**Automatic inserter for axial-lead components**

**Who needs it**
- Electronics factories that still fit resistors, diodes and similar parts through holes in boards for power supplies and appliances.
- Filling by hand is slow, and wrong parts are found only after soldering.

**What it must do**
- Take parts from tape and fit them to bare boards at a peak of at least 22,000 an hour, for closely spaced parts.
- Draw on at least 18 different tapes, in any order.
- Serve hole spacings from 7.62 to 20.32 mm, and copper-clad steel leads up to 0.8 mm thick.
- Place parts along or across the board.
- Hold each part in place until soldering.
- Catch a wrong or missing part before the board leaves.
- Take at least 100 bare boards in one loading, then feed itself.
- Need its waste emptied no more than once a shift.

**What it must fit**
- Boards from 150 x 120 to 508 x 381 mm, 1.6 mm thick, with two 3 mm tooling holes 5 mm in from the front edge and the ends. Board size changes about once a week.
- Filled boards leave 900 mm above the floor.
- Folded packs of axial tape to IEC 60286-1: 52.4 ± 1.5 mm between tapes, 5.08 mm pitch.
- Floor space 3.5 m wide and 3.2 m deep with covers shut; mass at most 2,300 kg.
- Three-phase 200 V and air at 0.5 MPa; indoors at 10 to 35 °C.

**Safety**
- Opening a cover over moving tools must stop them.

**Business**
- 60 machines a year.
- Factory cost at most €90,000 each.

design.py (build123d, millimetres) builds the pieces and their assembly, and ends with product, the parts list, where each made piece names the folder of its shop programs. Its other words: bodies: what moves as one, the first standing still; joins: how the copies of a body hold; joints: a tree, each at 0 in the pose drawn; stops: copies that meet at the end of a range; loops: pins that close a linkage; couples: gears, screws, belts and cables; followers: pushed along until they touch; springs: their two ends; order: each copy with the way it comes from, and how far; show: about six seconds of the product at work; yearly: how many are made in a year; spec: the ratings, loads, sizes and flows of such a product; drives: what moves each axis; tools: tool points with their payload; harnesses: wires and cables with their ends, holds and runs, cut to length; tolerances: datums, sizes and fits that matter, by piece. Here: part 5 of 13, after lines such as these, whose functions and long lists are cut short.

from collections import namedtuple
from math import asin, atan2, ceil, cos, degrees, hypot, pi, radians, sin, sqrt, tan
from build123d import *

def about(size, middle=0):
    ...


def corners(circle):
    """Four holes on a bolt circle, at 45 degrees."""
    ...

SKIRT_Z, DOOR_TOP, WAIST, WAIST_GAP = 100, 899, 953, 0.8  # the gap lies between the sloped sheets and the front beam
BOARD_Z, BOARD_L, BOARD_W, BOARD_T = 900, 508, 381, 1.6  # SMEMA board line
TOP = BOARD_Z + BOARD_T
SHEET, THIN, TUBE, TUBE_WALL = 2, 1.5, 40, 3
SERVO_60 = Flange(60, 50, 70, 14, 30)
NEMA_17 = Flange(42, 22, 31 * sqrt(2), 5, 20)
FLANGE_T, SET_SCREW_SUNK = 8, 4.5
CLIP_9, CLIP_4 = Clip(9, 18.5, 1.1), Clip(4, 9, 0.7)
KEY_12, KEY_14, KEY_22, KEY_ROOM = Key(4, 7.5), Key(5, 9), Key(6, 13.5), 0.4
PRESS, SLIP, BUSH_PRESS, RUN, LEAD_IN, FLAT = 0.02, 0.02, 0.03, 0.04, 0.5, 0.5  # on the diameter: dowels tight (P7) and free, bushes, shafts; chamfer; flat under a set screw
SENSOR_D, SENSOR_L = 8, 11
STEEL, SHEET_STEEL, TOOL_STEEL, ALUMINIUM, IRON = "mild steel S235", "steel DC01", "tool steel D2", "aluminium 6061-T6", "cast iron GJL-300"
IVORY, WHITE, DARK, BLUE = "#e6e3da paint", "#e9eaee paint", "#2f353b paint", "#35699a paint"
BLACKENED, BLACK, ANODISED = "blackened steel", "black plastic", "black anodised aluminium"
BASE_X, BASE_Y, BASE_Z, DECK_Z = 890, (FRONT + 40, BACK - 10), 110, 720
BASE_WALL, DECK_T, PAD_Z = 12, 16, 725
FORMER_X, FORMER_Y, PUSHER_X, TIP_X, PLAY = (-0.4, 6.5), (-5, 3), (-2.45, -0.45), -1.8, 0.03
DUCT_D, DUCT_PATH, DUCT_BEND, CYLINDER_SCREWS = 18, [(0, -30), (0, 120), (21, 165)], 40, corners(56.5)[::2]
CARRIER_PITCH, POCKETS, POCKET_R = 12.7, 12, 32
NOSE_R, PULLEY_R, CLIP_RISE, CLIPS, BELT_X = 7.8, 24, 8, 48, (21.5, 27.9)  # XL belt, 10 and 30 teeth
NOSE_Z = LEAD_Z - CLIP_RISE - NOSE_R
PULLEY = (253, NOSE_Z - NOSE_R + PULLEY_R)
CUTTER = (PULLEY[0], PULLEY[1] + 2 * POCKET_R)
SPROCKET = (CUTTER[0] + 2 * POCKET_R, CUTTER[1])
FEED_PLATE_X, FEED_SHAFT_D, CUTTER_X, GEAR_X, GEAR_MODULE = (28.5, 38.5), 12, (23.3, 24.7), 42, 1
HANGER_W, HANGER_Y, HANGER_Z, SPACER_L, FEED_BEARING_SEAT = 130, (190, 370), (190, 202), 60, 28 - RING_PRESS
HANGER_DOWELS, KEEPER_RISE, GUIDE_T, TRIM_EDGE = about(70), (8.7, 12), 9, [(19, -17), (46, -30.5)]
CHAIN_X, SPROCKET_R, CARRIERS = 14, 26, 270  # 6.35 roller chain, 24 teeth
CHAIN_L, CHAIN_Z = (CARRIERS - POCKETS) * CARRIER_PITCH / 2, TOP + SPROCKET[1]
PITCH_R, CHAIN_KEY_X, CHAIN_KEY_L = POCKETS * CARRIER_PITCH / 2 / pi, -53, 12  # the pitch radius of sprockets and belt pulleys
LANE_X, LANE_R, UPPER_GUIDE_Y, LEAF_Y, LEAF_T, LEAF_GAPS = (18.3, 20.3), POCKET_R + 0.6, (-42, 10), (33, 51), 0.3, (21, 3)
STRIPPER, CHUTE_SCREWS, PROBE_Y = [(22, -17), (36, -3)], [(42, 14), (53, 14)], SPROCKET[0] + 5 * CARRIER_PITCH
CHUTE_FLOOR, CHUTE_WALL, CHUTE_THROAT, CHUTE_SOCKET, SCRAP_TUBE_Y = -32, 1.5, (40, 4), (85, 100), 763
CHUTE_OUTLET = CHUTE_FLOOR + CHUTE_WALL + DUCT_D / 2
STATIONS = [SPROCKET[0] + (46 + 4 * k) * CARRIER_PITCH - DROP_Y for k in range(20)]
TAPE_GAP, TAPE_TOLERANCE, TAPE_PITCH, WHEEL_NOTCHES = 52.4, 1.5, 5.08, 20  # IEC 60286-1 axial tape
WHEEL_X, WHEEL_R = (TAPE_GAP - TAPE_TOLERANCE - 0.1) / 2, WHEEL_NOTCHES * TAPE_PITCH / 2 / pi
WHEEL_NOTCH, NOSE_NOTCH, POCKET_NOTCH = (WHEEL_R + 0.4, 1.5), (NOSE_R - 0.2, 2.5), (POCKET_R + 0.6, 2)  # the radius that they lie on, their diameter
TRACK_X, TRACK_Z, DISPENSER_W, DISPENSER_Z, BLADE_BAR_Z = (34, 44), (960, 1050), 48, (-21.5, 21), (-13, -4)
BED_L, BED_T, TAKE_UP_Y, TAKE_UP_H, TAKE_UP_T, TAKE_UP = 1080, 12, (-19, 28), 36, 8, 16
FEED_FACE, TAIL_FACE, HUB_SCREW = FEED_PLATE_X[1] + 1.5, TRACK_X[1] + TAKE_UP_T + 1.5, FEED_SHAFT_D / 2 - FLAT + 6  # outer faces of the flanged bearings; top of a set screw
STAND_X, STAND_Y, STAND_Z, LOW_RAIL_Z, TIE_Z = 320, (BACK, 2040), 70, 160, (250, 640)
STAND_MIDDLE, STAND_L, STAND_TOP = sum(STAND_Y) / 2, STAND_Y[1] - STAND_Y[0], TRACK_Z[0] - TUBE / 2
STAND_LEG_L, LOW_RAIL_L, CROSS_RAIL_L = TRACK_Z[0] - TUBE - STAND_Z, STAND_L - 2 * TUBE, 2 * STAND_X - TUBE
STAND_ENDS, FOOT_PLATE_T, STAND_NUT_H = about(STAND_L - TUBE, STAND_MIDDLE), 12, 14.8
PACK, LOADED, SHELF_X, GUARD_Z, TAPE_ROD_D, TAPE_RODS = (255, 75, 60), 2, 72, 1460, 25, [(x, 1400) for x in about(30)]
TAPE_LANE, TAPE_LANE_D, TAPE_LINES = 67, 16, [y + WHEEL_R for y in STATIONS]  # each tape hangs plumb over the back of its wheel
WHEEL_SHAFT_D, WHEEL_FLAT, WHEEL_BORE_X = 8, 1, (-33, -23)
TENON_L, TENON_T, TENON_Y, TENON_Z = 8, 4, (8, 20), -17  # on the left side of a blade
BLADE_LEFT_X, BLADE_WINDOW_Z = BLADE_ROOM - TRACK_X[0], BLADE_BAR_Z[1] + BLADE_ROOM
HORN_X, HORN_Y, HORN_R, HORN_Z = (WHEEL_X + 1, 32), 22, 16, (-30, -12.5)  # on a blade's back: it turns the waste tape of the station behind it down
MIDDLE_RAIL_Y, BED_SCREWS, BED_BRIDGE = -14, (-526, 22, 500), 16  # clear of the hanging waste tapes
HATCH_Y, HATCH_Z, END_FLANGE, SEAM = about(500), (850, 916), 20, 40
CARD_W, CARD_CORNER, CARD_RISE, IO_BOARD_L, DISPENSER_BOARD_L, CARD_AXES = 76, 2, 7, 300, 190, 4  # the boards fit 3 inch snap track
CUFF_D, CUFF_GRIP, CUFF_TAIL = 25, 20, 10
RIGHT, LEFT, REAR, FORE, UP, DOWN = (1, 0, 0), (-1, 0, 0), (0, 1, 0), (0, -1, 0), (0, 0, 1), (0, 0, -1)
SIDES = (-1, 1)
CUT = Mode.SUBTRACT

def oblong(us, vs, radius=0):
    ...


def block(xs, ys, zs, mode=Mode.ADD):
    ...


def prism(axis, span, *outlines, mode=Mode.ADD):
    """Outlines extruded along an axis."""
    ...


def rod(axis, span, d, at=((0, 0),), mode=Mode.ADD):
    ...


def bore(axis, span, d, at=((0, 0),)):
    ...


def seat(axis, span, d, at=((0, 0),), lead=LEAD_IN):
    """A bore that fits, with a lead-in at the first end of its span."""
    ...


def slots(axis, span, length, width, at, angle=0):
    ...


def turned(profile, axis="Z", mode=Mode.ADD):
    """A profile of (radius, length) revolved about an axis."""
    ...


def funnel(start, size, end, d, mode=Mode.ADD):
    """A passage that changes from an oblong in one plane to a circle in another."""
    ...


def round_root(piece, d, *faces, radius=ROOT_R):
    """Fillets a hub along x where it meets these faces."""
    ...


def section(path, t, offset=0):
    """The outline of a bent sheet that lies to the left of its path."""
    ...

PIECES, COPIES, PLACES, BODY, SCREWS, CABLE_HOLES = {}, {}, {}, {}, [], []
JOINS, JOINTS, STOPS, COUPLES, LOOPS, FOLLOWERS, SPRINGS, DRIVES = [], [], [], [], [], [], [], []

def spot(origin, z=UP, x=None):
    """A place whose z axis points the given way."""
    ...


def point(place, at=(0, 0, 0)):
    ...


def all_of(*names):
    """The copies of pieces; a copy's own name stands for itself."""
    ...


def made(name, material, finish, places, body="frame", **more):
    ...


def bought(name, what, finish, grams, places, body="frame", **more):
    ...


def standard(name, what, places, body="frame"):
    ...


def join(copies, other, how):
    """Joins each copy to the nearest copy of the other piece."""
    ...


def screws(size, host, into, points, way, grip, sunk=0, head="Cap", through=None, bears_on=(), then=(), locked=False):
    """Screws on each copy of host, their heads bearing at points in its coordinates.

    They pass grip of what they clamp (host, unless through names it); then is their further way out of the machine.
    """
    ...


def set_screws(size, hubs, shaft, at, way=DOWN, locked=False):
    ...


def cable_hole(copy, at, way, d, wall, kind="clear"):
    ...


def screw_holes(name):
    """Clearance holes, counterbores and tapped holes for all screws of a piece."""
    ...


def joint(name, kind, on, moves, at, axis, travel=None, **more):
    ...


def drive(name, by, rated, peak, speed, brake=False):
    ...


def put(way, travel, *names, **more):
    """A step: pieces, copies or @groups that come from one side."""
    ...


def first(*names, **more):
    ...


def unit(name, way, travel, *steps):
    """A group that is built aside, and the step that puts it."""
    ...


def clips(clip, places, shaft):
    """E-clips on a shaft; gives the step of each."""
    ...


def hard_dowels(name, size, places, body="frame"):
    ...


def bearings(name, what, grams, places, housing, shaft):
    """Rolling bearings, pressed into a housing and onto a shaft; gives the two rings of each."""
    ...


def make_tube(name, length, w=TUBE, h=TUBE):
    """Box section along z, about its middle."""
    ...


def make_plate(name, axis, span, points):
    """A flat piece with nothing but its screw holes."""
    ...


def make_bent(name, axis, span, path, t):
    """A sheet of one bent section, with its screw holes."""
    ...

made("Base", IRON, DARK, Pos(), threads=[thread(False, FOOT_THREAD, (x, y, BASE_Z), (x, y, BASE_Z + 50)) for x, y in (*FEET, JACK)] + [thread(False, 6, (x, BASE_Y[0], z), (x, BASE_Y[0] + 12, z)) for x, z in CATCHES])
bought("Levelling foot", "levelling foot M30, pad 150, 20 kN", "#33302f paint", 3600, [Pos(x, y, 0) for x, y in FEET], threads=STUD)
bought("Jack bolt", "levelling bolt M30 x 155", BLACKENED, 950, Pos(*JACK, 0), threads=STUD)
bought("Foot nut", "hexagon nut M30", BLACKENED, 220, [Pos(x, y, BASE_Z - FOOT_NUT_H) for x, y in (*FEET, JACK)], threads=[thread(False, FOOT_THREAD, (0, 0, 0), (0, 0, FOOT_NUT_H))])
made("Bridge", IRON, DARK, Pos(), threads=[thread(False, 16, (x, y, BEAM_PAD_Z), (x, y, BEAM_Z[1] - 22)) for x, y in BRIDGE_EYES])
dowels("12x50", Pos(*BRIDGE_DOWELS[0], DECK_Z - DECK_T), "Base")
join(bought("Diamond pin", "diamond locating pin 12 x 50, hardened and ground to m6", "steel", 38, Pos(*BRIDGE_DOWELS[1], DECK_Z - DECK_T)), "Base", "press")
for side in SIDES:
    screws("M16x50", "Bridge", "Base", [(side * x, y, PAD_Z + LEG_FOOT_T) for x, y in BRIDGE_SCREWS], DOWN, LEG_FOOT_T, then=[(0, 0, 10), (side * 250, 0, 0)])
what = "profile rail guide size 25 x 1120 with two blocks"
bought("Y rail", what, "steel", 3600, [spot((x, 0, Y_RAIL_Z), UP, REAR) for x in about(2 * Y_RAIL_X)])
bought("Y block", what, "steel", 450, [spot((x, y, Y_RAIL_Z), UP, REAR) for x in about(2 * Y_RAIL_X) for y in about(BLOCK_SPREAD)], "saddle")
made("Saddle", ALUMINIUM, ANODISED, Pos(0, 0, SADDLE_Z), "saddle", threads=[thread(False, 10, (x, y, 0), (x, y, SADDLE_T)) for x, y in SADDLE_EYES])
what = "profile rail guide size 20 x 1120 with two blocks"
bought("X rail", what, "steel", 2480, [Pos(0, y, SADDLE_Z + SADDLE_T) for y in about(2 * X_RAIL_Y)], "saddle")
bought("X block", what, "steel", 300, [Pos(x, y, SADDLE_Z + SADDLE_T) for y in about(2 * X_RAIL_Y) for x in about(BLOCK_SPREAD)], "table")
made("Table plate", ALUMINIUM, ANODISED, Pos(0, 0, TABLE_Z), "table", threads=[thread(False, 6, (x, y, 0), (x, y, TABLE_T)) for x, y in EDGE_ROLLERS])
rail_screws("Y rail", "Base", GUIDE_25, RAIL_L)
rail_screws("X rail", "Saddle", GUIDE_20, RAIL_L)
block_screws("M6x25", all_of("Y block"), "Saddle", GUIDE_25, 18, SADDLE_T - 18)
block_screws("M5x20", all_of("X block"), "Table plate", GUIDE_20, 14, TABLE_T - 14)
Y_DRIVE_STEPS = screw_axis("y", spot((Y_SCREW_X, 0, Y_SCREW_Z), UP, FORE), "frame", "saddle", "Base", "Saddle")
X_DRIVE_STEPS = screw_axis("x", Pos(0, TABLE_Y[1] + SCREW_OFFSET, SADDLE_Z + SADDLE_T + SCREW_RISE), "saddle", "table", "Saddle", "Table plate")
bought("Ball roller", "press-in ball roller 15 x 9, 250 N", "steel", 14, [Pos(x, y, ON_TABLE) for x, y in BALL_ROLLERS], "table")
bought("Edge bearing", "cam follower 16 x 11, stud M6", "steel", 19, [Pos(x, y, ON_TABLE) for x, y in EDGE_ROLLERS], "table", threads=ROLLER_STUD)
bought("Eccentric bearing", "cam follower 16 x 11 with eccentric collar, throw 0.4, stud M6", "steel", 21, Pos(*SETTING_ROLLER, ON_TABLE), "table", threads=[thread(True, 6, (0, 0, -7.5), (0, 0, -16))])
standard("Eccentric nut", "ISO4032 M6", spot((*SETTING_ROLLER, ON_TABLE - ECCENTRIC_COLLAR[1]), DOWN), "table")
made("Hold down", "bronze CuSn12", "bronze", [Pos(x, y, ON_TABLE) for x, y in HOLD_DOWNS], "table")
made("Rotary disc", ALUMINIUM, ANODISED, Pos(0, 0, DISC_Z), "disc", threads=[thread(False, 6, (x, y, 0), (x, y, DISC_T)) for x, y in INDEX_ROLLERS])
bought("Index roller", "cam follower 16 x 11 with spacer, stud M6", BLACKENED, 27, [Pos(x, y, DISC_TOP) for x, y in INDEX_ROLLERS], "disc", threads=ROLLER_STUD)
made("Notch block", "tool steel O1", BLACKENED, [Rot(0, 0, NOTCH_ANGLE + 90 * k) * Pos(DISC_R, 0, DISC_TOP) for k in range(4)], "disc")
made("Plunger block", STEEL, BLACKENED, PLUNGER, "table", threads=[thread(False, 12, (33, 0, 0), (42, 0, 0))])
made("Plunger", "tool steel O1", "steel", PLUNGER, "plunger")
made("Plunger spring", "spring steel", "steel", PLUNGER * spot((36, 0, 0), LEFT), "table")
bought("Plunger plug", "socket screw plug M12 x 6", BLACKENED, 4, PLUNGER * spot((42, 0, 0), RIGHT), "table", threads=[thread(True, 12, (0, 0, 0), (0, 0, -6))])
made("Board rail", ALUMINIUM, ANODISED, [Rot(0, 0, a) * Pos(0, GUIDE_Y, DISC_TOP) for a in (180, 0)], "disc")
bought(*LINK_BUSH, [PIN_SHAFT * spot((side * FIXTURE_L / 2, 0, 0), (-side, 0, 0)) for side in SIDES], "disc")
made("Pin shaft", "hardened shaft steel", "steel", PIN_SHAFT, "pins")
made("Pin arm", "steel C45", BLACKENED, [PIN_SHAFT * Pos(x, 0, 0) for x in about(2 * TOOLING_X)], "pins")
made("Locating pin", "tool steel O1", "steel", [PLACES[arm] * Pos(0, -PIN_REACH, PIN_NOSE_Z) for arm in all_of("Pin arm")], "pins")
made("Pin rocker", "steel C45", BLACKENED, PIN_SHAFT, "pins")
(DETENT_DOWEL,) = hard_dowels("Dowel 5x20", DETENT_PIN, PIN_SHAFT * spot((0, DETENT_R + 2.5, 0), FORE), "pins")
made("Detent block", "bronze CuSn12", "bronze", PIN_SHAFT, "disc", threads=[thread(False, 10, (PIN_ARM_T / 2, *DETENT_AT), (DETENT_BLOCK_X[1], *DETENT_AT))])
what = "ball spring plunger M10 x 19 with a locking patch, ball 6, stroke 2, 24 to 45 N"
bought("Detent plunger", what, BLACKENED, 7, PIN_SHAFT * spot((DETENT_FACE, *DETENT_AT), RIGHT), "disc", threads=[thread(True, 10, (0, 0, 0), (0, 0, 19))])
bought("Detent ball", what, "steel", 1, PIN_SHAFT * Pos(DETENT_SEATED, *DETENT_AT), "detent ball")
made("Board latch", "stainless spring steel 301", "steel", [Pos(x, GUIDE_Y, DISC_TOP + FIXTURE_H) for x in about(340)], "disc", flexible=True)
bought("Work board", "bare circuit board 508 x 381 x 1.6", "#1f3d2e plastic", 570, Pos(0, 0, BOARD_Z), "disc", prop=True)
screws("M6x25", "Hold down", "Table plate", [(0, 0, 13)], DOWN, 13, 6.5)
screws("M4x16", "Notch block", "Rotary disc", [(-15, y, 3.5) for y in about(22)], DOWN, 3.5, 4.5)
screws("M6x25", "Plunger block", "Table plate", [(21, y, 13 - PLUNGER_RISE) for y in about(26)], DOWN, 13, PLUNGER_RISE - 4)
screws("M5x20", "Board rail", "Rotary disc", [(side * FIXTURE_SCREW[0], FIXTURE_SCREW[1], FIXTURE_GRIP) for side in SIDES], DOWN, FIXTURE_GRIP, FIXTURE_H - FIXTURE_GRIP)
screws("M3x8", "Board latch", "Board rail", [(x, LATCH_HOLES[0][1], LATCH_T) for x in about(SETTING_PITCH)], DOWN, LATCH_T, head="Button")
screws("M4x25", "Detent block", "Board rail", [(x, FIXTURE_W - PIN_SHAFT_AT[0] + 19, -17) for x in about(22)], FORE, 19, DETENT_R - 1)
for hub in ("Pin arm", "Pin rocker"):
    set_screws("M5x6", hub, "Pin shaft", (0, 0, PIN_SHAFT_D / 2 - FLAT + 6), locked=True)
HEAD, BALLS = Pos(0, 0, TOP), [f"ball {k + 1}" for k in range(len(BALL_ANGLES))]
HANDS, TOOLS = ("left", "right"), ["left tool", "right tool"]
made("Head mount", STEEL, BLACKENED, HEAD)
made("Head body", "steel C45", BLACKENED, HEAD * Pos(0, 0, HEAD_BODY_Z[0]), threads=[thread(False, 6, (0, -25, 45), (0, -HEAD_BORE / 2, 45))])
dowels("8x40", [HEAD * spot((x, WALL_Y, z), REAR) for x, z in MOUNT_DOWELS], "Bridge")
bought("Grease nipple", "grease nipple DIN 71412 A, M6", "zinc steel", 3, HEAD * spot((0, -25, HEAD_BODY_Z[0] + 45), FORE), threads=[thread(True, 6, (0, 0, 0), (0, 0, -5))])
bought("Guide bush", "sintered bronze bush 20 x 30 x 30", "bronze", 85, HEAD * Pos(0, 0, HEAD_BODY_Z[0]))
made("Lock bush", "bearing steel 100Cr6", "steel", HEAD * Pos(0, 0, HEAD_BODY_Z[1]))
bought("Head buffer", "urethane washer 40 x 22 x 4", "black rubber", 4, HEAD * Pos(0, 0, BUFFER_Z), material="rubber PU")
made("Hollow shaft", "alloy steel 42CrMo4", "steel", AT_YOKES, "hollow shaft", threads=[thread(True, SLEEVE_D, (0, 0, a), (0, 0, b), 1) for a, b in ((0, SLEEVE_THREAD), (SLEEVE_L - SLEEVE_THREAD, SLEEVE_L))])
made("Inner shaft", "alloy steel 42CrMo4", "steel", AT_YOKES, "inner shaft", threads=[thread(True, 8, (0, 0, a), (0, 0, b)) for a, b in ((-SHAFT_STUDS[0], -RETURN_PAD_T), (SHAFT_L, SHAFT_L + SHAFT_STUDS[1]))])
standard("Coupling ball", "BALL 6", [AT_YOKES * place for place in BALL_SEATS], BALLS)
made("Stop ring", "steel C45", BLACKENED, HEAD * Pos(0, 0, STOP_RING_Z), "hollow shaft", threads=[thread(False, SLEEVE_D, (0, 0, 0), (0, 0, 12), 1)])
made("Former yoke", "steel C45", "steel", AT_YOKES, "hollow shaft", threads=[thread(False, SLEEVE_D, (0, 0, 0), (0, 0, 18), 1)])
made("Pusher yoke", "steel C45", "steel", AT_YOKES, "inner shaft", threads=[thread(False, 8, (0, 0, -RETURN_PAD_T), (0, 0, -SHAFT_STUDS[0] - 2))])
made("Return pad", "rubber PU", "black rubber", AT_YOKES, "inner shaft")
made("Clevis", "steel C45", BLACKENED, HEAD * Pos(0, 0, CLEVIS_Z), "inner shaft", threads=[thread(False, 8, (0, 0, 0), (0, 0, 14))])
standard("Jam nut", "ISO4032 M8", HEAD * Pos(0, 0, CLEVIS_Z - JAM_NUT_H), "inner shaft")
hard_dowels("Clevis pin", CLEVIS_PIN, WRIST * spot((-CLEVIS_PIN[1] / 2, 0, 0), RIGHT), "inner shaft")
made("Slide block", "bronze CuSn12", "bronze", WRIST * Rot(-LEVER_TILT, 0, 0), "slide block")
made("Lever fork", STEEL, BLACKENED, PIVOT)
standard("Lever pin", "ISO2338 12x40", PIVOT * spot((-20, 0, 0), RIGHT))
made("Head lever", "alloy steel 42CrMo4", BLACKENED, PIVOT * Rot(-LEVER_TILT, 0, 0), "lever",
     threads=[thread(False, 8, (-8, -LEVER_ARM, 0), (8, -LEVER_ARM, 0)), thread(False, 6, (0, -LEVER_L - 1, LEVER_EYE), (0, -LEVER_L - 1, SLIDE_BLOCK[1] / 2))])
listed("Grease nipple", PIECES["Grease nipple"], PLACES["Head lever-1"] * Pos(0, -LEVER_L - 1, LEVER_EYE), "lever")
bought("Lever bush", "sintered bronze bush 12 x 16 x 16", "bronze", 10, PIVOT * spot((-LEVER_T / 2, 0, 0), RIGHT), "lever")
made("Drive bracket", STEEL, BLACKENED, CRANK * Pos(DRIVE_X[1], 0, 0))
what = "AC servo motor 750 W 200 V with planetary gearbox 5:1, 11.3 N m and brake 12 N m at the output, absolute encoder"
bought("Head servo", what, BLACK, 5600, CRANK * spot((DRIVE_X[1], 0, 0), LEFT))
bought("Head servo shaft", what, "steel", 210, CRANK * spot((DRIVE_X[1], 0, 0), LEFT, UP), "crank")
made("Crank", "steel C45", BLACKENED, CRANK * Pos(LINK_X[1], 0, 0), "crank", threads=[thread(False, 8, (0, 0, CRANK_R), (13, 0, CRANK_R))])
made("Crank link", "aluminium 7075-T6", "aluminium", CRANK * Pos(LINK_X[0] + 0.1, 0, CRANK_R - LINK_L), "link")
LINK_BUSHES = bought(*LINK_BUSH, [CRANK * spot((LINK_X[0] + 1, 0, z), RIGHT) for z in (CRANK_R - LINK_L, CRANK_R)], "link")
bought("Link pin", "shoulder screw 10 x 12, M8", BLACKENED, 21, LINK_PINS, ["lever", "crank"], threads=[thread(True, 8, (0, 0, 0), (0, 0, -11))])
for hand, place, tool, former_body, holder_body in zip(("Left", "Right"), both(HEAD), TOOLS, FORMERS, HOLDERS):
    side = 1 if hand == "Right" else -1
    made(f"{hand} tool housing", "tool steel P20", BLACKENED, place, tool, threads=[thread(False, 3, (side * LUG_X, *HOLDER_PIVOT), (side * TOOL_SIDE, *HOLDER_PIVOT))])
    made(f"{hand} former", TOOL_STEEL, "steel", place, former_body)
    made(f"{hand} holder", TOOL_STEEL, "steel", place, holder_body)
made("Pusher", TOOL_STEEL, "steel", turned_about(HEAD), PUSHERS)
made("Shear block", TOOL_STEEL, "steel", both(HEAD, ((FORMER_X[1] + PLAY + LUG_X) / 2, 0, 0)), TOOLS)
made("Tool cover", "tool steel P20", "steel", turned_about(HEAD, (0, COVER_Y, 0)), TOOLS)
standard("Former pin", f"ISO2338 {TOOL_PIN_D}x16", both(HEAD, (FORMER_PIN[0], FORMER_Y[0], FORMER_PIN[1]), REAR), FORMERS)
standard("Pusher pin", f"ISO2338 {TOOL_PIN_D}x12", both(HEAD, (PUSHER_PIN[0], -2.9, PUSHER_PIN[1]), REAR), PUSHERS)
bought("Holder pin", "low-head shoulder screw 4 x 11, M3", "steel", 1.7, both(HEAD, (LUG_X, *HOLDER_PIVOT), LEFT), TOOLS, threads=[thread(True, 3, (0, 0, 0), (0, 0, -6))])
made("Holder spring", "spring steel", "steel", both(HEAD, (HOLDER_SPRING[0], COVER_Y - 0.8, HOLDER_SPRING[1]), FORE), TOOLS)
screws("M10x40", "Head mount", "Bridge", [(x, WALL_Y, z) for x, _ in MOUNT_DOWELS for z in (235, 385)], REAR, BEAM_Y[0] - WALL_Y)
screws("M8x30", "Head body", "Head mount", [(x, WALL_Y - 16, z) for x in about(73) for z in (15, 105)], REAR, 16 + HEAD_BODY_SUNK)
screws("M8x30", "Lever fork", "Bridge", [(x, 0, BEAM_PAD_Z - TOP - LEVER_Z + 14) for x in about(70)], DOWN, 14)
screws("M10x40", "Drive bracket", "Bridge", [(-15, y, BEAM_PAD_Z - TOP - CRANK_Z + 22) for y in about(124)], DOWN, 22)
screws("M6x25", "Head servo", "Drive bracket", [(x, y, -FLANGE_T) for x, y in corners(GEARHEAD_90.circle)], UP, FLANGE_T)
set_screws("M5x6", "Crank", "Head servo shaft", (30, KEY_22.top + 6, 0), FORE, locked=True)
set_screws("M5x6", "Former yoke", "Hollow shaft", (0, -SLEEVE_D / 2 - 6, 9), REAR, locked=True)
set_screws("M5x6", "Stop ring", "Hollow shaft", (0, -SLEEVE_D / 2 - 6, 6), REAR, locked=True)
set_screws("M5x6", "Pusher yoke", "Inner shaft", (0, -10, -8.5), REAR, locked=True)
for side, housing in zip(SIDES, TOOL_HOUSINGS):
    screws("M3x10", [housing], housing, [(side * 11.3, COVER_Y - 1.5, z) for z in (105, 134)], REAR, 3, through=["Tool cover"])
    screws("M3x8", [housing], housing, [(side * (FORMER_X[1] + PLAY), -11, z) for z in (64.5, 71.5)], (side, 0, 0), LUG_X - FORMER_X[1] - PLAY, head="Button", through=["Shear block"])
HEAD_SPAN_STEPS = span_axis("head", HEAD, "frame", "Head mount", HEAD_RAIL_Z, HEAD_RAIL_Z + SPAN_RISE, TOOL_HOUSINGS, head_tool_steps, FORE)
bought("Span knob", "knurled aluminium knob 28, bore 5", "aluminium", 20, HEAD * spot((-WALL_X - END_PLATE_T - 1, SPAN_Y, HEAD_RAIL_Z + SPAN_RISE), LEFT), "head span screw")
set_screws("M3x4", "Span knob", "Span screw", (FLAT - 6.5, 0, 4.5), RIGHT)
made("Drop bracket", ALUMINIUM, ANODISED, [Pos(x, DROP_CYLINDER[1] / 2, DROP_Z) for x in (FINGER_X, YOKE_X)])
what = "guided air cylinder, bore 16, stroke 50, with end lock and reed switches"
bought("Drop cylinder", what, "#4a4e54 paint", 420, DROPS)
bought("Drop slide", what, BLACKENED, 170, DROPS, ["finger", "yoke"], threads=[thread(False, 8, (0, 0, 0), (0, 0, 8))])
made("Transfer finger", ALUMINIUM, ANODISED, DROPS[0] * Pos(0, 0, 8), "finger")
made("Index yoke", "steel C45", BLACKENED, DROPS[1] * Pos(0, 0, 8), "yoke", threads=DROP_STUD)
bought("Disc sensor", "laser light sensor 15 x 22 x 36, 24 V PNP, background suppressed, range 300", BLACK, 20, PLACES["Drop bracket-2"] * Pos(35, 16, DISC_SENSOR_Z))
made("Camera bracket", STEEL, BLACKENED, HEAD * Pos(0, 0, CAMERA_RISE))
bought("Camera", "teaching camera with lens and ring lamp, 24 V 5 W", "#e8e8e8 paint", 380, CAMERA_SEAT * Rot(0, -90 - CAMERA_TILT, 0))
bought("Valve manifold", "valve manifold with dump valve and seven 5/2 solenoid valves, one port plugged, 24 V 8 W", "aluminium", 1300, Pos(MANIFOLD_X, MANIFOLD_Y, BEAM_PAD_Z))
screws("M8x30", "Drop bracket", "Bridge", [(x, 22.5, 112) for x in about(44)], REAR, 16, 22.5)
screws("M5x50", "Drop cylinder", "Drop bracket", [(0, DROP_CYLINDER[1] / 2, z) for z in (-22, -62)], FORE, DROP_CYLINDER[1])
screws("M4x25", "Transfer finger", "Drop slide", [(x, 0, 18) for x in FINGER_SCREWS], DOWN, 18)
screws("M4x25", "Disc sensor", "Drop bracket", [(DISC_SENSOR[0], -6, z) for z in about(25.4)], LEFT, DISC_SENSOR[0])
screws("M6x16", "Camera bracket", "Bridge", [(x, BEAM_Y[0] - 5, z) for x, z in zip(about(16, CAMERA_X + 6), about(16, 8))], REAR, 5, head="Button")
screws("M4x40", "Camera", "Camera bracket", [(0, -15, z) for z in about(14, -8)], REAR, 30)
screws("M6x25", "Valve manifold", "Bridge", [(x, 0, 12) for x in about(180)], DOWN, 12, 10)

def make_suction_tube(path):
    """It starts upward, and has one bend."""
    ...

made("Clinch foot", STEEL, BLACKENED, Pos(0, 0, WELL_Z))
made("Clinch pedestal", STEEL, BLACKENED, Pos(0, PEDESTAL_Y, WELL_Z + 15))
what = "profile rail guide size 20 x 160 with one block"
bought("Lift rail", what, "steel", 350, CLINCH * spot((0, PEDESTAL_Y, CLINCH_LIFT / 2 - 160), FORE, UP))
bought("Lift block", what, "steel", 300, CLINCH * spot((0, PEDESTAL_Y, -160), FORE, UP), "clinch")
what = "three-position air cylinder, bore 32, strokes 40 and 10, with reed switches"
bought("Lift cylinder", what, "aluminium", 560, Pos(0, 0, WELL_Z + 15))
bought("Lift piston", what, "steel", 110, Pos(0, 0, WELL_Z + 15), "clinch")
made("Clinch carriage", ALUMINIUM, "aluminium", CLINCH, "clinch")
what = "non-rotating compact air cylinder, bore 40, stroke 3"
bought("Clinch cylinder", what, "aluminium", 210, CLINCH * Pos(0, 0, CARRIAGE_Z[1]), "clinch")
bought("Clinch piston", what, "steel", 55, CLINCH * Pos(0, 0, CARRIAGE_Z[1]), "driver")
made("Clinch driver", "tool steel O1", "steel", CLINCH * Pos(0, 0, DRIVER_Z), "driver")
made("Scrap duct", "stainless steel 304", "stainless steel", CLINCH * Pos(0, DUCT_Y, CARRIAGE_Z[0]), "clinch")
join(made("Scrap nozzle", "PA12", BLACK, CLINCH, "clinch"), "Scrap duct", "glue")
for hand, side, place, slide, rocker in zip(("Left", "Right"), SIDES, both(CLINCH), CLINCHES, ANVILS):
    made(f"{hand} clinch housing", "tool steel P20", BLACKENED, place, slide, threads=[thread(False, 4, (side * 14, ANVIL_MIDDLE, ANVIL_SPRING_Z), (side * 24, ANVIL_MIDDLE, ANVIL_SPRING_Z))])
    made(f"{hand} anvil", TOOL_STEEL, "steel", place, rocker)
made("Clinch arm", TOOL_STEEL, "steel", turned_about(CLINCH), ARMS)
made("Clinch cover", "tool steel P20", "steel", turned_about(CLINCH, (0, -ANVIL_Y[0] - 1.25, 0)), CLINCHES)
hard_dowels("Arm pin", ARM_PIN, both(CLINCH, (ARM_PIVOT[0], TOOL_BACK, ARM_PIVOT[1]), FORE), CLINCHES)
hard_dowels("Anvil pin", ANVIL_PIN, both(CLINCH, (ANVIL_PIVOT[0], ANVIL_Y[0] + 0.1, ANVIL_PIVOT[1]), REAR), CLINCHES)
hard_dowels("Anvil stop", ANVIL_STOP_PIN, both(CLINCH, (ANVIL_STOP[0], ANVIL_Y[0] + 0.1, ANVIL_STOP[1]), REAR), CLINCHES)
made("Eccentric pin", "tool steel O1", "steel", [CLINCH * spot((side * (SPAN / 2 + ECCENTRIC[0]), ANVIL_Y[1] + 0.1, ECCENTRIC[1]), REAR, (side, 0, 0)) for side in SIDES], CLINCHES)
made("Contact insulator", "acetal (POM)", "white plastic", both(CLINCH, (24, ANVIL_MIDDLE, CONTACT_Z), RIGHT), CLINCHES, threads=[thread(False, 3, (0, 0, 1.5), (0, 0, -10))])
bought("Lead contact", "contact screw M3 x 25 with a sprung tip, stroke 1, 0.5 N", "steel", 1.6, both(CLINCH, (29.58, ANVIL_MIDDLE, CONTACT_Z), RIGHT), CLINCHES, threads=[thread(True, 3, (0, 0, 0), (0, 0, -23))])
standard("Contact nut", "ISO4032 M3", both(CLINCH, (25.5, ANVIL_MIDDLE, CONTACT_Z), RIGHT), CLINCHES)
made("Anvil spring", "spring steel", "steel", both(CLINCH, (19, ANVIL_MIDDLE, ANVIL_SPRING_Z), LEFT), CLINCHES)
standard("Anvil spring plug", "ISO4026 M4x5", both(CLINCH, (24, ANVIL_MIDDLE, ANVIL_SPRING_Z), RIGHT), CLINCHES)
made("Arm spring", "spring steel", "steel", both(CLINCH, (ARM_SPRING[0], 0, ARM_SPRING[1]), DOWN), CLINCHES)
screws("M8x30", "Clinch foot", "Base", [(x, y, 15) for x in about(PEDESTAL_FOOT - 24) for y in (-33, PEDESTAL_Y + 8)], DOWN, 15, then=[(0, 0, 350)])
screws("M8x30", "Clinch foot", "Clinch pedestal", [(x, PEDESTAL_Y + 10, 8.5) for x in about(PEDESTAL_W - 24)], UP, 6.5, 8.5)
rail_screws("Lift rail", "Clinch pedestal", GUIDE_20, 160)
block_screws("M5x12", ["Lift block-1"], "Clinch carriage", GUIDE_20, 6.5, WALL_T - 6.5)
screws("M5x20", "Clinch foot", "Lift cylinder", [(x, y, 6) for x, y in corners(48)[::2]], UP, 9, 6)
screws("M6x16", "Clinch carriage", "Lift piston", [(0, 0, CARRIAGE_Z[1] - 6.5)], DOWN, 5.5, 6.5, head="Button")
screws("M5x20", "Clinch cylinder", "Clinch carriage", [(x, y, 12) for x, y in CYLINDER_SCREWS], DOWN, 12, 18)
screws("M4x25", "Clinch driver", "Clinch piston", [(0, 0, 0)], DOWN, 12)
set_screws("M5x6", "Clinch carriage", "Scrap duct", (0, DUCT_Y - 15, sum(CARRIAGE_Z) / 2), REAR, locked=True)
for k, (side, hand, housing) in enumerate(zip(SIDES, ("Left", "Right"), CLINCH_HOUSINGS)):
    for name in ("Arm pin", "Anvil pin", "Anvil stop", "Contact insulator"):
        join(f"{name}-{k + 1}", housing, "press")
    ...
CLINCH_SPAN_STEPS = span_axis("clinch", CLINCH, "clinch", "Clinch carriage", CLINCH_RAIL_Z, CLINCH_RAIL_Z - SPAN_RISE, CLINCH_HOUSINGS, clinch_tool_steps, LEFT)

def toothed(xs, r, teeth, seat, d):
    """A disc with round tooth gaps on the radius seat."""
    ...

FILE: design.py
def make_centring_finger():
    """Two like leaves form a funnel just above the leads. A part's body spreads them as it passes, and is centred between them."""
    (wide, narrow), low, top = (gap / 2 for gap in LEAF_GAPS), POCKET_R + 0.5, HANGER_Z[0] - SPROCKET[1] - SHEET
    leaf = section([(narrow + LEAF_T, 3), (wide, LEAF_Y[0] - 4, 2), (wide, LEAF_Y[0])], LEAF_T)
    with BuildPart() as finger:
        prism("Y", LEAF_Y, section([(wide, low), (wide, top, 1.5), (-wide, top, 1.5), (-wide, low)], LEAF_T))
        prism("Z", (low, low + 8), leaf, [(-x, *rest) for x, *rest in leaf])
        screw_holes("Centring finger")
    return finger.part


def make_scrap_chute():
    """Catches the slugs of the trim blades and the offcuts that the clips bring back; the suction empties it through the slot at its foot."""
    (throat, slot), (mouth, end), wall = CHUTE_THROAT, CHUTE_SOCKET, CHUTE_WALL
    inside, floor = 2 * (FEED_PLATE_X[0] - wall), CHUTE_FLOOR + wall
    with BuildPart() as chute:
        for t, socket, d, mode in ((wall, DUCT_D + 2 * wall, DUCT_D + 2 * wall, Mode.ADD), (0, DUCT_D + 0.1, DUCT_D - 2, CUT)):
            prism("X", about(inside + 2 * t), [(0, floor - t), (throat, floor - t), (throat, floor + slot - 1.8 * t), (59 + t, -t / 3), (59 + t, 22), (0, 22)], mode=mode)
            funnel(Plane((0, throat, floor + slot / 2), RIGHT, REAR), (inside + 2 * t, slot + 2 * t), Plane((0, mouth, CHUTE_OUTLET), RIGHT, REAR), d, mode)
            rod("Y", (mouth, end), socket, [(0, CHUTE_OUTLET)], mode)
        bore("X", about(2 * FEED_PLATE_X[0]), 2 * POCKET_R + 10)
        for side in SIDES:
            rod("X", (side * LANE_X[1], side * FEED_PLATE_X[0]), 8.5, CHUTE_SCREWS)
        screw_holes("Scrap chute")
    return chute.part


def make_scrap_tube():
    """From the deck up, and forward over the table to the chute."""
    return make_suction_tube(SCRAP_TUBE_PATH)


def make_test_probe():
    """Two sprung contacts hang below the leads' path; the thinnest lead lifts them by 1."""
    tip = PROBE_Y - HANGER_Y[1]
    with BuildPart() as probe:
        prism("Y", (0, 22), oblong(about(50), (24, 52), 2))
        for x in about(40):
            prism("X", about(3, x), section([(tip - 4, 1.6), (tip, -1.3, 2), (tip + 8, 3, 2), (tip + 9, 25)], LEAF_T))
        screw_holes("Test probe")
    return probe.part


def facing(x, at, origin=HEAD):
    """A left and a right place on a feed shaft."""
    return [origin * Pos(-x, *at) * Rot(0, 0, 180), origin * Pos(x, *at)]


FEED_BODIES, FEED_AXES = ["belt shaft", "cutter shaft", "chain shaft"], [PULLEY, CUTTER, SPROCKET]
BELT_SLOPE = degrees(atan2(PULLEY[1] - NOSE_Z, PULLEY[0]))
UPPER_RUN = Pos(0, 0, NOSE_Z) * Rot(2 * BELT_SLOPE, 0, 0) * Pos(0, 0, NOSE_R)
FEED_MOTOR = HEAD * spot((-FEED_PLATE_X[1] - SPACER_L, *SPROCKET), RIGHT)
FEED_PLATES = [plate for hand, x in zip(("Left", "Right"), about(sum(FEED_PLATE_X))) for plate in made(f"{hand} feed plate", ALUMINIUM, ANODISED, HEAD * Pos(x, 0, 0))]
FEED_DOWELS = [hard_dowels("Dowel 5x20", (5, 20), [PLACES[plate] * Pos(0, sum(HANGER_Y) / 2 + y, HANGER_Z[0] - 10) for y in HANGER_DOWELS]) for plate in FEED_PLATES]
for pins, plate in zip(FEED_DOWELS, FEED_PLATES):
    join(pins, plate, "press")
made("Feed hanger", ALUMINIUM, ANODISED, HEAD * Pos(0, sum(HANGER_Y) / 2, HANGER_Z[0]))
made("Feed shaft", "steel C45", "steel", [HEAD * Pos(0, *at) for at in FEED_AXES[:2]], FEED_BODIES[:2])
made("Chain shaft", "steel C45", "steel", HEAD * Pos(0, *SPROCKET), "chain shaft")
made("Feed gear", "nitriding steel 31CrMoV9", BLACKENED, [HEAD * Pos(GEAR_X, *at) for at in FEED_AXES], FEED_BODIES)
bought("Belt pulley", "timing pulley XL, 5.08 mm pitch, 30 teeth, bore 12", "aluminium", 40, facing(BELT_X[0], PULLEY), "belt shaft")
made("Nose pulley", "stainless steel 303", "steel", facing(BELT_X[0], (0, NOSE_Z)), ["left nose pulley", "right nose pulley"])
what = "urethane timing belt 240 XL 025, 5.08 mm pitch, with 48 welded gripping clips"
CLIP_BELTS = [belt for hand, side in zip(("Left", "Right"), SIDES) for belt in bought(f"{hand} clip belt", what, "#b9b4a4 plastic", 12, HEAD * Pos(side * BELT_X[0], 0, NOSE_Z), material="rubber PU")]
made("Belt guide", "UHMW-PE", "white plastic", facing(FEED_PLATE_X[0], (120, 0), HEAD * UPPER_RUN))
made("Cutter wheel", TOOL_STEEL, "steel", facing(CUTTER_X[0], CUTTER), "cutter shaft")
made("Trim blade", TOOL_STEEL, "steel", [HEAD * Pos(x, *CUTTER) for x in about(CUTTER_X[1] + PLAY + FEED_PLATE_X[0])])
made("Centring finger", "stainless spring steel 301", "steel", HEAD * Pos(0, *SPROCKET), flexible=True)
made("Upper guide", "stainless steel 304", "stainless steel", HEAD * Pos(0, *SPROCKET))
made("Lower guide", "stainless steel 304", "stainless steel", [HEAD * Pos(x, *PULLEY) for x in about(sum(LANE_X))])
made("Scrap chute", "PA12", BLACK, HEAD * Pos(0, *PULLEY))
SCRAP_TUBE_Z = TOP + PULLEY[1] + CHUTE_OUTLET
SCRAP_TUBE_PATH = [(0, DECK_Z - DECK_T), (0, SCRAP_TUBE_Z), (PULLEY[0] + CHUTE_SOCKET[0] - SCRAP_TUBE_Y, SCRAP_TUBE_Z)]
join(made("Scrap tube", "stainless steel 304", "stainless steel", Pos(0, SCRAP_TUBE_Y, 0)), "Scrap chute", "glue")
cable_hole("Base-1", (0, SCRAP_TUBE_Y, DECK_Z), DOWN, CUFF_D, DECK_T)  # steadies the tube's cuff
bought("Test probe", "four-wire contact head of the component verifier, 5 V", BLACK, 45, HEAD * Pos(0, HANGER_Y[1], SPROCKET[1] + POCKET_R))
standard("Chain shaft key", f"DIN6885 4x4x{CHAIN_KEY_L}", HEAD * Pos(CHAIN_KEY_X, SPROCKET[0], SPROCKET[1] + KEY_12.top - KEY_12.width), "chain shaft")
TAIL = (SPROCKET[0] + CHAIN_L, SPROCKET[1])
bought("Sprocket", "sprocket for 6.35 roller chain, 24 teeth, bore 12", BLACKENED, 70, facing(CHAIN_X, SPROCKET) + facing(CHAIN_X, TAIL), ["chain shaft"] * 2 + ["tail shaft"] * 2)
bought("Sequencer chain", "endless roller chain 04C, 6.35 mm pitch, 3429 mm long, with 270 slotted acetal carriers", "steel", 520, [HEAD * Pos(x, *SPROCKET) for x in about(2 * CHAIN_X)])
made("Feed motor spacer", ALUMINIUM, "aluminium", HEAD * Pos(-FEED_PLATE_X[1], *SPROCKET))
what = "AC servo motor 400 W 200 V with planetary gearbox 5:1, 6 N m at the output, absolute encoder"
bought("Feed servo", what, BLACK, 2100, FEED_MOTOR)
bought("Feed servo shaft", what, "steel", 75, FEED_MOTOR, "chain shaft")
bought("Feed coupling", "disc coupling 30 x 38, bores 14 and 12 with keyways", "aluminium", 58, FEED_MOTOR * Pos(0, 0, 34), "chain shaft")
FLANGED = "flanged ball bearing F6001, 12 x 28 x 8"
FEED_RINGS = [[bearings("Feed bearing", FLANGED, 24, [HEAD * spot((side * (FEED_PLATE_X[1] - 6.5), *at), (side, 0, 0))], plate, shaft)[0]
               for at, shaft in zip(FEED_AXES, all_of("Feed shaft", "Chain shaft"))] for side, plate in zip(SIDES, FEED_PLATES)]
NOSE_SEATS = [HEAD * spot((side * FEED_PLATE_X[0], 0, NOSE_Z), (side, 0, 0)) for side in SIDES]
NOSE_RINGS = [bearings("Nose bearing", "double-row ball bearing 5 x 14 x 7", 5, [place], plate, "Nose pulley")[0] for place, plate in zip(NOSE_SEATS, FEED_PLATES)]
screws("M6x25", "Feed hanger", "Bridge", [(x, y, 0) for x in about(HANGER_W - 20) for y in about(150)], UP, HANGER_Z[1] - HANGER_Z[0])
screws("M5x20", "Feed motor spacer", "Left feed plate", [(-11, y, 0) for y in about(64)], RIGHT, 11, SPACER_L - 11)
screws("M4x16", "Feed servo", "Feed motor spacer", [(x, y, -FLANGE_T) for x, y in corners(SERVO_60.circle)], UP, FLANGE_T)
UNDER_GUIDE = HANGER_Z[0] - SPROCKET[1] - SHEET
screws("M3x8", "Centring finger", "Feed hanger", [(x, sum(LEAF_Y) / 2, UNDER_GUIDE - LEAF_T) for x in about(9)], UP, SHEET + LEAF_T, head="Button", through=["Centring finger", "Upper guide"])
screws("M3x8", "Upper guide", "Feed hanger", [(0, UPPER_GUIDE_Y[0] + 10, UNDER_GUIDE)], UP, SHEET, head="Button")
screws("M4x25", "Test probe", "Feed hanger", [(x, 17, sum(HANGER_Z) / 2 - SPROCKET[1] - POCKET_R) for x in about(36)], FORE, 17, 5)
for k, (side, plate) in enumerate(zip(SIDES, FEED_PLATES), 1):
    blade = FEED_PLATE_X[0] - CUTTER_X[1] - PLAY
    screws("M5x20", "Feed hanger", plate, [(side * sum(FEED_PLATE_X) / 2, y, 6) for y in about(140)], DOWN, 6, 6)
    screws("M4x12", f"Trim blade-{k}", plate, [(-side * blade / 2, y, z) for y, z in ((29, -29.5), (39, -35))], (side, 0, 0), blade, head="Button", locked=True)
    screws("M4x16", f"Belt guide-{k}", plate, [(-GUIDE_T, y, -5.5) for y in about(130)], RIGHT, GUIDE_T)
    screws("M4x25", "Scrap chute", f"Lower guide-{k}", [(side * FEED_PLATE_X[1], *at) for at in CHUTE_SCREWS], (-side, 0, 0), FEED_PLATE_X[1] - LANE_X[1], through=[plate, "Scrap chute"])
    joint(f"{HANDS[k - 1]} nose pulley", "hinge", "frame", f"{HANDS[k - 1]} nose pulley", point(PLACES[f"Nose pulley-{k}"]), RIGHT)
    COUPLES.append({"follows": f"{HANDS[k - 1]} nose pulley", "drive": "belt shaft", "between": [f"Nose pulley-{k}", f"Belt pulley-{k}"], "belt": CLIP_BELTS[k - 1]})
    set_screws("M5x6", f"Sprocket-{k}", "Chain shaft", (-7.5, 0, HUB_SCREW), locked=True)
set_screws("M5x6", "Belt pulley", "Feed shaft", (-6, 0, HUB_SCREW), locked=True)
set_screws("M5x6", "Cutter wheel", "Feed shaft", (-6, 0, HUB_SCREW), locked=True)
for gear, shaft in zip(all_of("Feed gear"), all_of("Feed shaft", "Chain shaft")):
    set_screws("M5x6", gear, shaft, (13, 0, HUB_SCREW), locked=True)
set_screws("M5x6", "Feed coupling", "Feed servo shaft", (0, KEY_14.top + 6, -12), FORE, locked=True)
set_screws("M5x6", "Feed coupling", "Chain shaft", (FEED_SHAFT_D / 2 + 6, 0, 12), LEFT, locked=True)
joint("feed", "hinge", "frame", "chain shaft", point(HEAD, (0, *SPROCKET)), RIGHT)
joint("cutter shaft", "hinge", "frame", "cutter shaft", point(HEAD, (0, *CUTTER)), RIGHT)
joint("belt shaft", "hinge", "frame", "belt shaft", point(HEAD, (0, *PULLEY)), RIGHT)
COUPLES[:0] = [{"follows": "cutter shaft", "drive": "feed", "ratio": -1, "between": ["Feed gear-2", "Feed gear-3"]},
               {"follows": "belt shaft", "drive": "cutter shaft", "ratio": -1, "between": ["Feed gear-1", "Feed gear-2"]}]
drive("feed", ["Feed servo-1", "Feed servo shaft-1"], 6, 18, 900)

def feed_plate_steps(k):
    outward, inward = (LEFT, RIGHT) if k == 1 else (RIGHT, LEFT)
    return [first(FEED_PLATES[k - 1]), put(UP, 30, *FEED_DOWELS[k - 1]), *(put(outward, 30, *rings) for rings in FEED_RINGS[k - 1]), put(inward, 30, f"Belt guide-{k}", f"Trim blade-{k}"),
            *unit(f"nose pulley {k}", inward, 30, first(f"Nose pulley-{k}"), put(outward, 20, *NOSE_RINGS[k - 1]), *clips(CLIP_4, [NOSE_SEATS[k - 1] * Pos(0, 0, 7)], f"Nose pulley-{k}"))]


FEED_STEPS = unit("transfer unit", DOWN, 500, *feed_plate_steps(2), put(LEFT, 120, "Feed shaft", "Chain shaft"),
                  *(put(LEFT, 110, f"{wheel}-{k}") for wheel in ("Belt pulley", "Cutter wheel", "Sprocket") for k in (2, 1)),
                  first(*CLIP_BELTS, in_place="threaded"), *unit("left feed plate", LEFT, 60, *feed_plate_steps(1)),
                  {"group": "scrap chute", "steps": [first("Scrap chute"), put(UP, 60, "Lower guide")]}, first("@scrap chute", path=[[0, 18, 0], [0, 0, -130]]),
                  *(step for at, shaft in zip(FEED_AXES, all_of("Feed shaft", "Chain shaft")) for step in clips(CLIP_9, [HEAD * spot((-FEED_FACE, *at), LEFT)], shaft)),
                  *(put(RIGHT, 50, gear) for gear in all_of("Feed gear")), *unit("feed hanger", UP, 80, first("Feed hanger"), put(DOWN, 30, "Upper guide"), put(DOWN, 30, "Centring finger"), put(REAR, 30, "Test probe")),
                  put(UP, 10, "Chain shaft key"), put(LEFT, 50, "Feed coupling"), put(LEFT, 80, "Feed motor spacer"), put(LEFT, 60, "Feed servo", "Feed servo shaft"))


# ================================================================ Sequencer
def make_stand_front_leg():
    return make_tube("Stand front leg", STAND_LEG_L)


def make_stand_rear_leg():
    return make_tube("Stand rear leg", STAND_LEG_L)


def make_stand_top_rail():
    return make_tube("Stand top rail", STAND_L)


def make_stand_low_rail():
    return make_tube("Stand low rail", LOW_RAIL_L)


def make_stand_cross_rail():
    return make_tube("Stand cross rail", CROSS_RAIL_L)


def make_stand_foot_plate():
    with BuildPart() as plate:
        prism("Z", (-FOOT_PLATE_T, 0), oblong(about(TUBE), about(TUBE), 4))
        bore("Z", (-FOOT_PLATE_T, 0), 16)
    return plate.part


DISPENSER_SEATS = [about(DISPENSER_W + 0.15, y - STAND_MIDDLE) for y in STATIONS]
TAKE_UP_WINDOW = oblong([TAIL[0] - STAND_MIDDLE + y + room for y, room in zip(TAKE_UP_Y, about(TAKE_UP))], about(TAKE_UP_H, CHAIN_Z - TRACK_Z[0]), 6)


def make_track_wall():
    """Each dispenser drops into a seat, and one screw holds it."""
    t, high = about(TRACK_X[1] - TRACK_X[0]), TRACK_Z[1] - TRACK_Z[0]
    with BuildPart() as wall:
        block(t, about(STAND_L - 4), (0, high + 2))
        prism("X", t, *(oblong(ys, (high, high + 2)) for ys in DISPENSER_SEATS), mode=CUT)
        prism("X", t, TAKE_UP_WINDOW, mode=CUT)
        screw_holes("Track wall")
    return wall.part


def make_take_up_block():
    """Carries a tail bearing. A screw draws it along the track wall's window to tension the chain, and two clamp it."""
    with BuildPart() as carrier:
        prism("X", (0, TAKE_UP_T), oblong(TAKE_UP_Y, about(62), 4))
        prism("X", (TRACK_X[0] - TRACK_X[1], 0), oblong(TAKE_UP_Y, about(TAKE_UP_H - 0.1), 6.5))
        seat("X", (TAKE_UP_T, TRACK_X[0] - TRACK_X[1]), FEED_BEARING_SEAT, lead=0.3)
        slots("X", (0, TAKE_UP_T), TAKE_UP + 6, 6, [(sum(TAKE_UP_Y) / 2, z) for z in about(49)])
        screw_holes("Take-up block")
    return carrier.part


def make_chain_bed():
    """Carries the upper runs; the cut tapes fall through the gaps along its sides."""
    with BuildPart() as bed:
        block(about(2 * TRACK_X[0]), about(BED_L), (-BED_T, 0))
        prism("Z", (-BED_T, 0), *(oblong(about(40, x), (a + BED_BRIDGE / 2, b - BED_BRIDGE / 2), 6) for x in about(82) for a, b in zip(BED_SCREWS, BED_SCREWS[1:])), mode=CUT)
        bore("Z", (-BED_T, 0), SENSOR_D, [(0, 14 - BED_L / 2)])
        screw_holes("Chain bed")
    return bed.part


def dispenser_section():
    (inner, outer), (front, back) = TRACK_X, about(DISPENSER_W)
    return [(-outer, front), (-inner, front), (-inner, 20), (inner, 20), (inner, front), (outer, front), (outer, back), (-outer, back)]


def make_dispenser_body():
    """A length of extruded channel: two cheeks, and a back that guides the tape onto the wheel. A slot in the left cheek takes the blade's tenon."""
    (inner, outer), back, slot = TRACK_X, DISPENSER_W / 2, TENON_T + RUN
    with BuildPart() as body:
        prism("Z", DISPENSER_Z, dispenser_section())
        block(about(2 * inner), (20, back), (DISPENSER_Z[0], BLADE_WINDOW_Z), CUT)
        slots("X", (-outer, -inner), 2 * (back - TENON_Y[0]) + slot, slot, [(back, TENON_Z)])
        bore("X", (-outer, -inner), 12)
        seat("X", (-outer, 2.5 - outer), NEMA_17.pilot + RUN, lead=0.3)
        bore("X", TRACK_X, 6 - PRESS)
        screw_holes("Dispenser body")
    return body.part


def make_dispenser_wheel():
    """Two notched discs carry the leads, just inside the tapes, past the blades. Its D-shaped bore slides on the shaft, so that it floats between the two edges."""
    flat = (WHEEL_SHAFT_D + SLIP) / 2 - WHEEL_FLAT
    with BuildPart() as wheel:
        for side in SIDES:
            toothed((side * (WHEEL_X - 2), side * WHEEL_X), WHEEL_R + 0.8, WHEEL_NOTCHES, *WHEEL_NOTCH)
        rod("X", (-33, WHEEL_X), 16)
        round_root(wheel, 16, -WHEEL_X, *about(2 * WHEEL_X - 4))
        bore("X", WHEEL_BORE_X, WHEEL_SHAFT_D + SLIP)
        block(WHEEL_BORE_X, about(7), (flat, 5))
        seat("X", WHEEL_BORE_X, 5.8, lead=1.4)
        seat("X", (WHEEL_X, 14), 6 + PLAY, lead=0.3)
        screw_holes("Dispenser wheel")
    return wheel.part


def tape_horns():
    """Each reaches back under the next wheel, catches a waste tape, and leads it down outside the leads on the chain."""
    (foot, roof), tip = HORN_Z, HORN_Y + HORN_R + 4
    for side in SIDES:
        prism("X", [side * x for x in HORN_X], [(HORN_Y - 3, foot), (HORN_Y, foot), (HORN_Y, roof, HORN_R), (tip - 3.5, roof), (tip, roof + 2), (tip, roof + 3.5), (HORN_Y - 3, BLADE_BAR_Z[1] - 1)])


def make_end_horn():
    """Turns down the waste tapes of the first station, which has no blade before it."""
    with BuildPart() as horn:
        tape_horns()
        block(about(2 * TRACK_X[1]), (8, HORN_Y), BLADE_BAR_Z)
        for side in SIDES:
            block([side * x for x in TRACK_X], (8, HORN_Y), (DISPENSER_Z[0] + 2, BLADE_BAR_Z[0]))
        screw_holes("End horn")
    return horn.part


def blade_casting(stock=0):
    """Its two edges press the tapes' leads into the wheel's notches, and part them from the tapes just before the bottom.
    A tenon bears the cut of the left edge, and a screw that of the right.
    """
    width = BLADE_LEFT_X, TRACK_X[0] + stock
    with BuildPart() as blade:
        tape_horns()
        for side, x in zip(SIDES, width):
            prism("X", (side * (WHEEL_X + PLAY - stock), x), [(20, BLADE_BAR_Z[1]), (17.6, BLADE_BAR_Z[1]), (15, -15.4, 13), (1, -15.4), (1, -19), (20, -19)])
        block(width, (20, DISPENSER_W / 2), BLADE_BAR_Z)
        block((BLADE_LEFT_X - TENON_L, BLADE_LEFT_X), TENON_Y, about(TENON_T + 2 * stock, TENON_Z))
    return blade.part


def make_dispenser_blade():
    casting = blade_casting()
    with BuildPart() as blade:
        add(casting)
        screw_holes("Dispenser blade")
    return blade.part


def make_dispenser_board():
    return make_plate("Dispenser board", "Z", (0, BOARD_T), oblong(about(DISPENSER_BOARD_L), about(CARD_W), CARD_CORNER))


def make_snap_track(name, length, holes=()):
    """Its sides spring over the long edges of the boards."""
    w, top = CARD_W / 2, CARD_RISE + BOARD_T + 0.04
    flank = [(w + 1.6, 0), (w + 1.6, top + 2.5), (w + 0.6, top + 2.5), (w - 0.5, top), (w + 0.1, top), (w + 0.1, CARD_RISE), (w - 1.2, CARD_RISE), (w + 0.1, CARD_RISE - 2), (w + 0.1, 2)]
    with BuildPart() as track:
        prism("X", about(length), flank + [(-y, z) for y, z in flank[::-1]])
        if holes:
            bore("Z", (0, 2), 9, holes)
        screw_holes(name)
    return track.part


def make_pack_shelf():
    """One upturned edge keeps the packs off the boards, the other the guard in place."""
    return make_bent("Pack shelf", "Y", about(STAND_L - 4), [(SHELF_X, 45), (SHELF_X, 0), (STAND_X + TUBE / 2, 0), (STAND_X + TUBE / 2, 25)], SHEET)


def make_tape_pack():
    with BuildPart() as pack:
        block(about(PACK[0]), about(PACK[1]), (0, PACK[2]))
        block(about(PACK[0] - 6), about(TAPE_GAP + 13), (PACK[2] - 12, PACK[2]), CUT)
    return pack.part


def tape_rod(name, lines):
    """Each tape runs up from its pack, through its own lane, and hangs 300 down to its dispenser, with a quarter turn about its middle line.
    The tapes of the two rods turn opposite ways, and so pass each other.
    """
    with BuildPart() as bar:
        rod("Y", about(STAND_L), TAPE_ROD_D)
        for y in lines:
            turned(oblong((TAPE_LANE_D / 2, TAPE_ROD_D), about(TAPE_LANE, round(y - STAND_MIDDLE, 1))), "Y", CUT)
        screw_holes(name)
    return bar.part


def make_left_tape_rod():
    return tape_rod("Left tape rod", TAPE_LINES[::2])


def make_right_tape_rod():
    return tape_rod("Right tape rod", TAPE_LINES[1::2])


def make_sequencer_guard():
    """Polycarbonate, bent hot along two lines."""
    x, high = STAND_X + TUBE / 2 - 2 * SHEET - 0.5, GUARD_Z - TRACK_Z[0] - SHEET
    return make_bent("Sequencer guard", "Y", about(STAND_L - 8), [(x, 0), (x, high, 12), (-x, high, 12), (-x, 0)], 4)


def make_sequencer_side():
    """Its lower edge is folded in between the legs."""
    with BuildPart() as panel:
        prism("X", about(THIN), oblong(about(STAND_L - 4), (3 * THIN, TRACK_Z[0] - 2 - SKIRT_Z), 3))
        prism("Y", about(LOW_RAIL_L - 4), section([(-END_FLANGE, 0), (THIN / 2, 0), (THIN / 2, 3 * THIN)], THIN))
        screw_holes("Sequencer side")
    return panel.part


def make_sequencer_end():
    """The tape bin comes out through its opening."""
    x = STAND_X + TUBE / 2
    with BuildPart() as panel:
        prism("Y", (0, SHEET), [(-x, 0), (x, 0), (x, GUARD_Z + 4 - SKIRT_Z, 34), (-x, GUARD_Z + 4 - SKIRT_Z, 34)])
        prism("Y", (0, SHEET), oblong(about(320), (LOW_RAIL_Z + 14 - SKIRT_Z, LOW_RAIL_Z + 330 - SKIRT_Z), 4), mode=CUT)
        screw_holes("Sequencer end")
    return panel.part


def make_tape_bin():
    with BuildPart() as tub:
        prism("Z", (0, 300), oblong(about(300), about(STAND_L - 20), 15))
        prism("Z", (3, 300), oblong(about(294), about(STAND_L - 26), 12), mode=CUT)
    return tub.part


STAND_CORNERS, CROSS_Y = [(x, y) for x in about(2 * STAND_X) for y in STAND_ENDS], sorted([*about(STAND_L - TUBE), MIDDLE_RAIL_Y])
made("Stand top rail", STEEL, IVORY, [spot((x, STAND_MIDDLE, STAND_TOP), (0, x, 0), (x, 0, 0)) for x in about(2 * STAND_X)])
STAND_LEGS = [leg for end, y in zip(("front", "rear"), STAND_ENDS) for leg in made(f"Stand {end} leg", STEEL, IVORY, [Pos(x, y, STAND_Z + STAND_LEG_L / 2) for x in about(2 * STAND_X)])]
made("Stand low rail", STEEL, IVORY, [spot((x, STAND_MIDDLE, LOW_RAIL_Z), (0, x, 0), (x, 0, 0)) for x in about(2 * STAND_X)])
UPPER_CROSS = made("Stand cross rail", STEEL, IVORY, [spot((0, STAND_MIDDLE + y, STAND_TOP), RIGHT) for y in CROSS_Y])
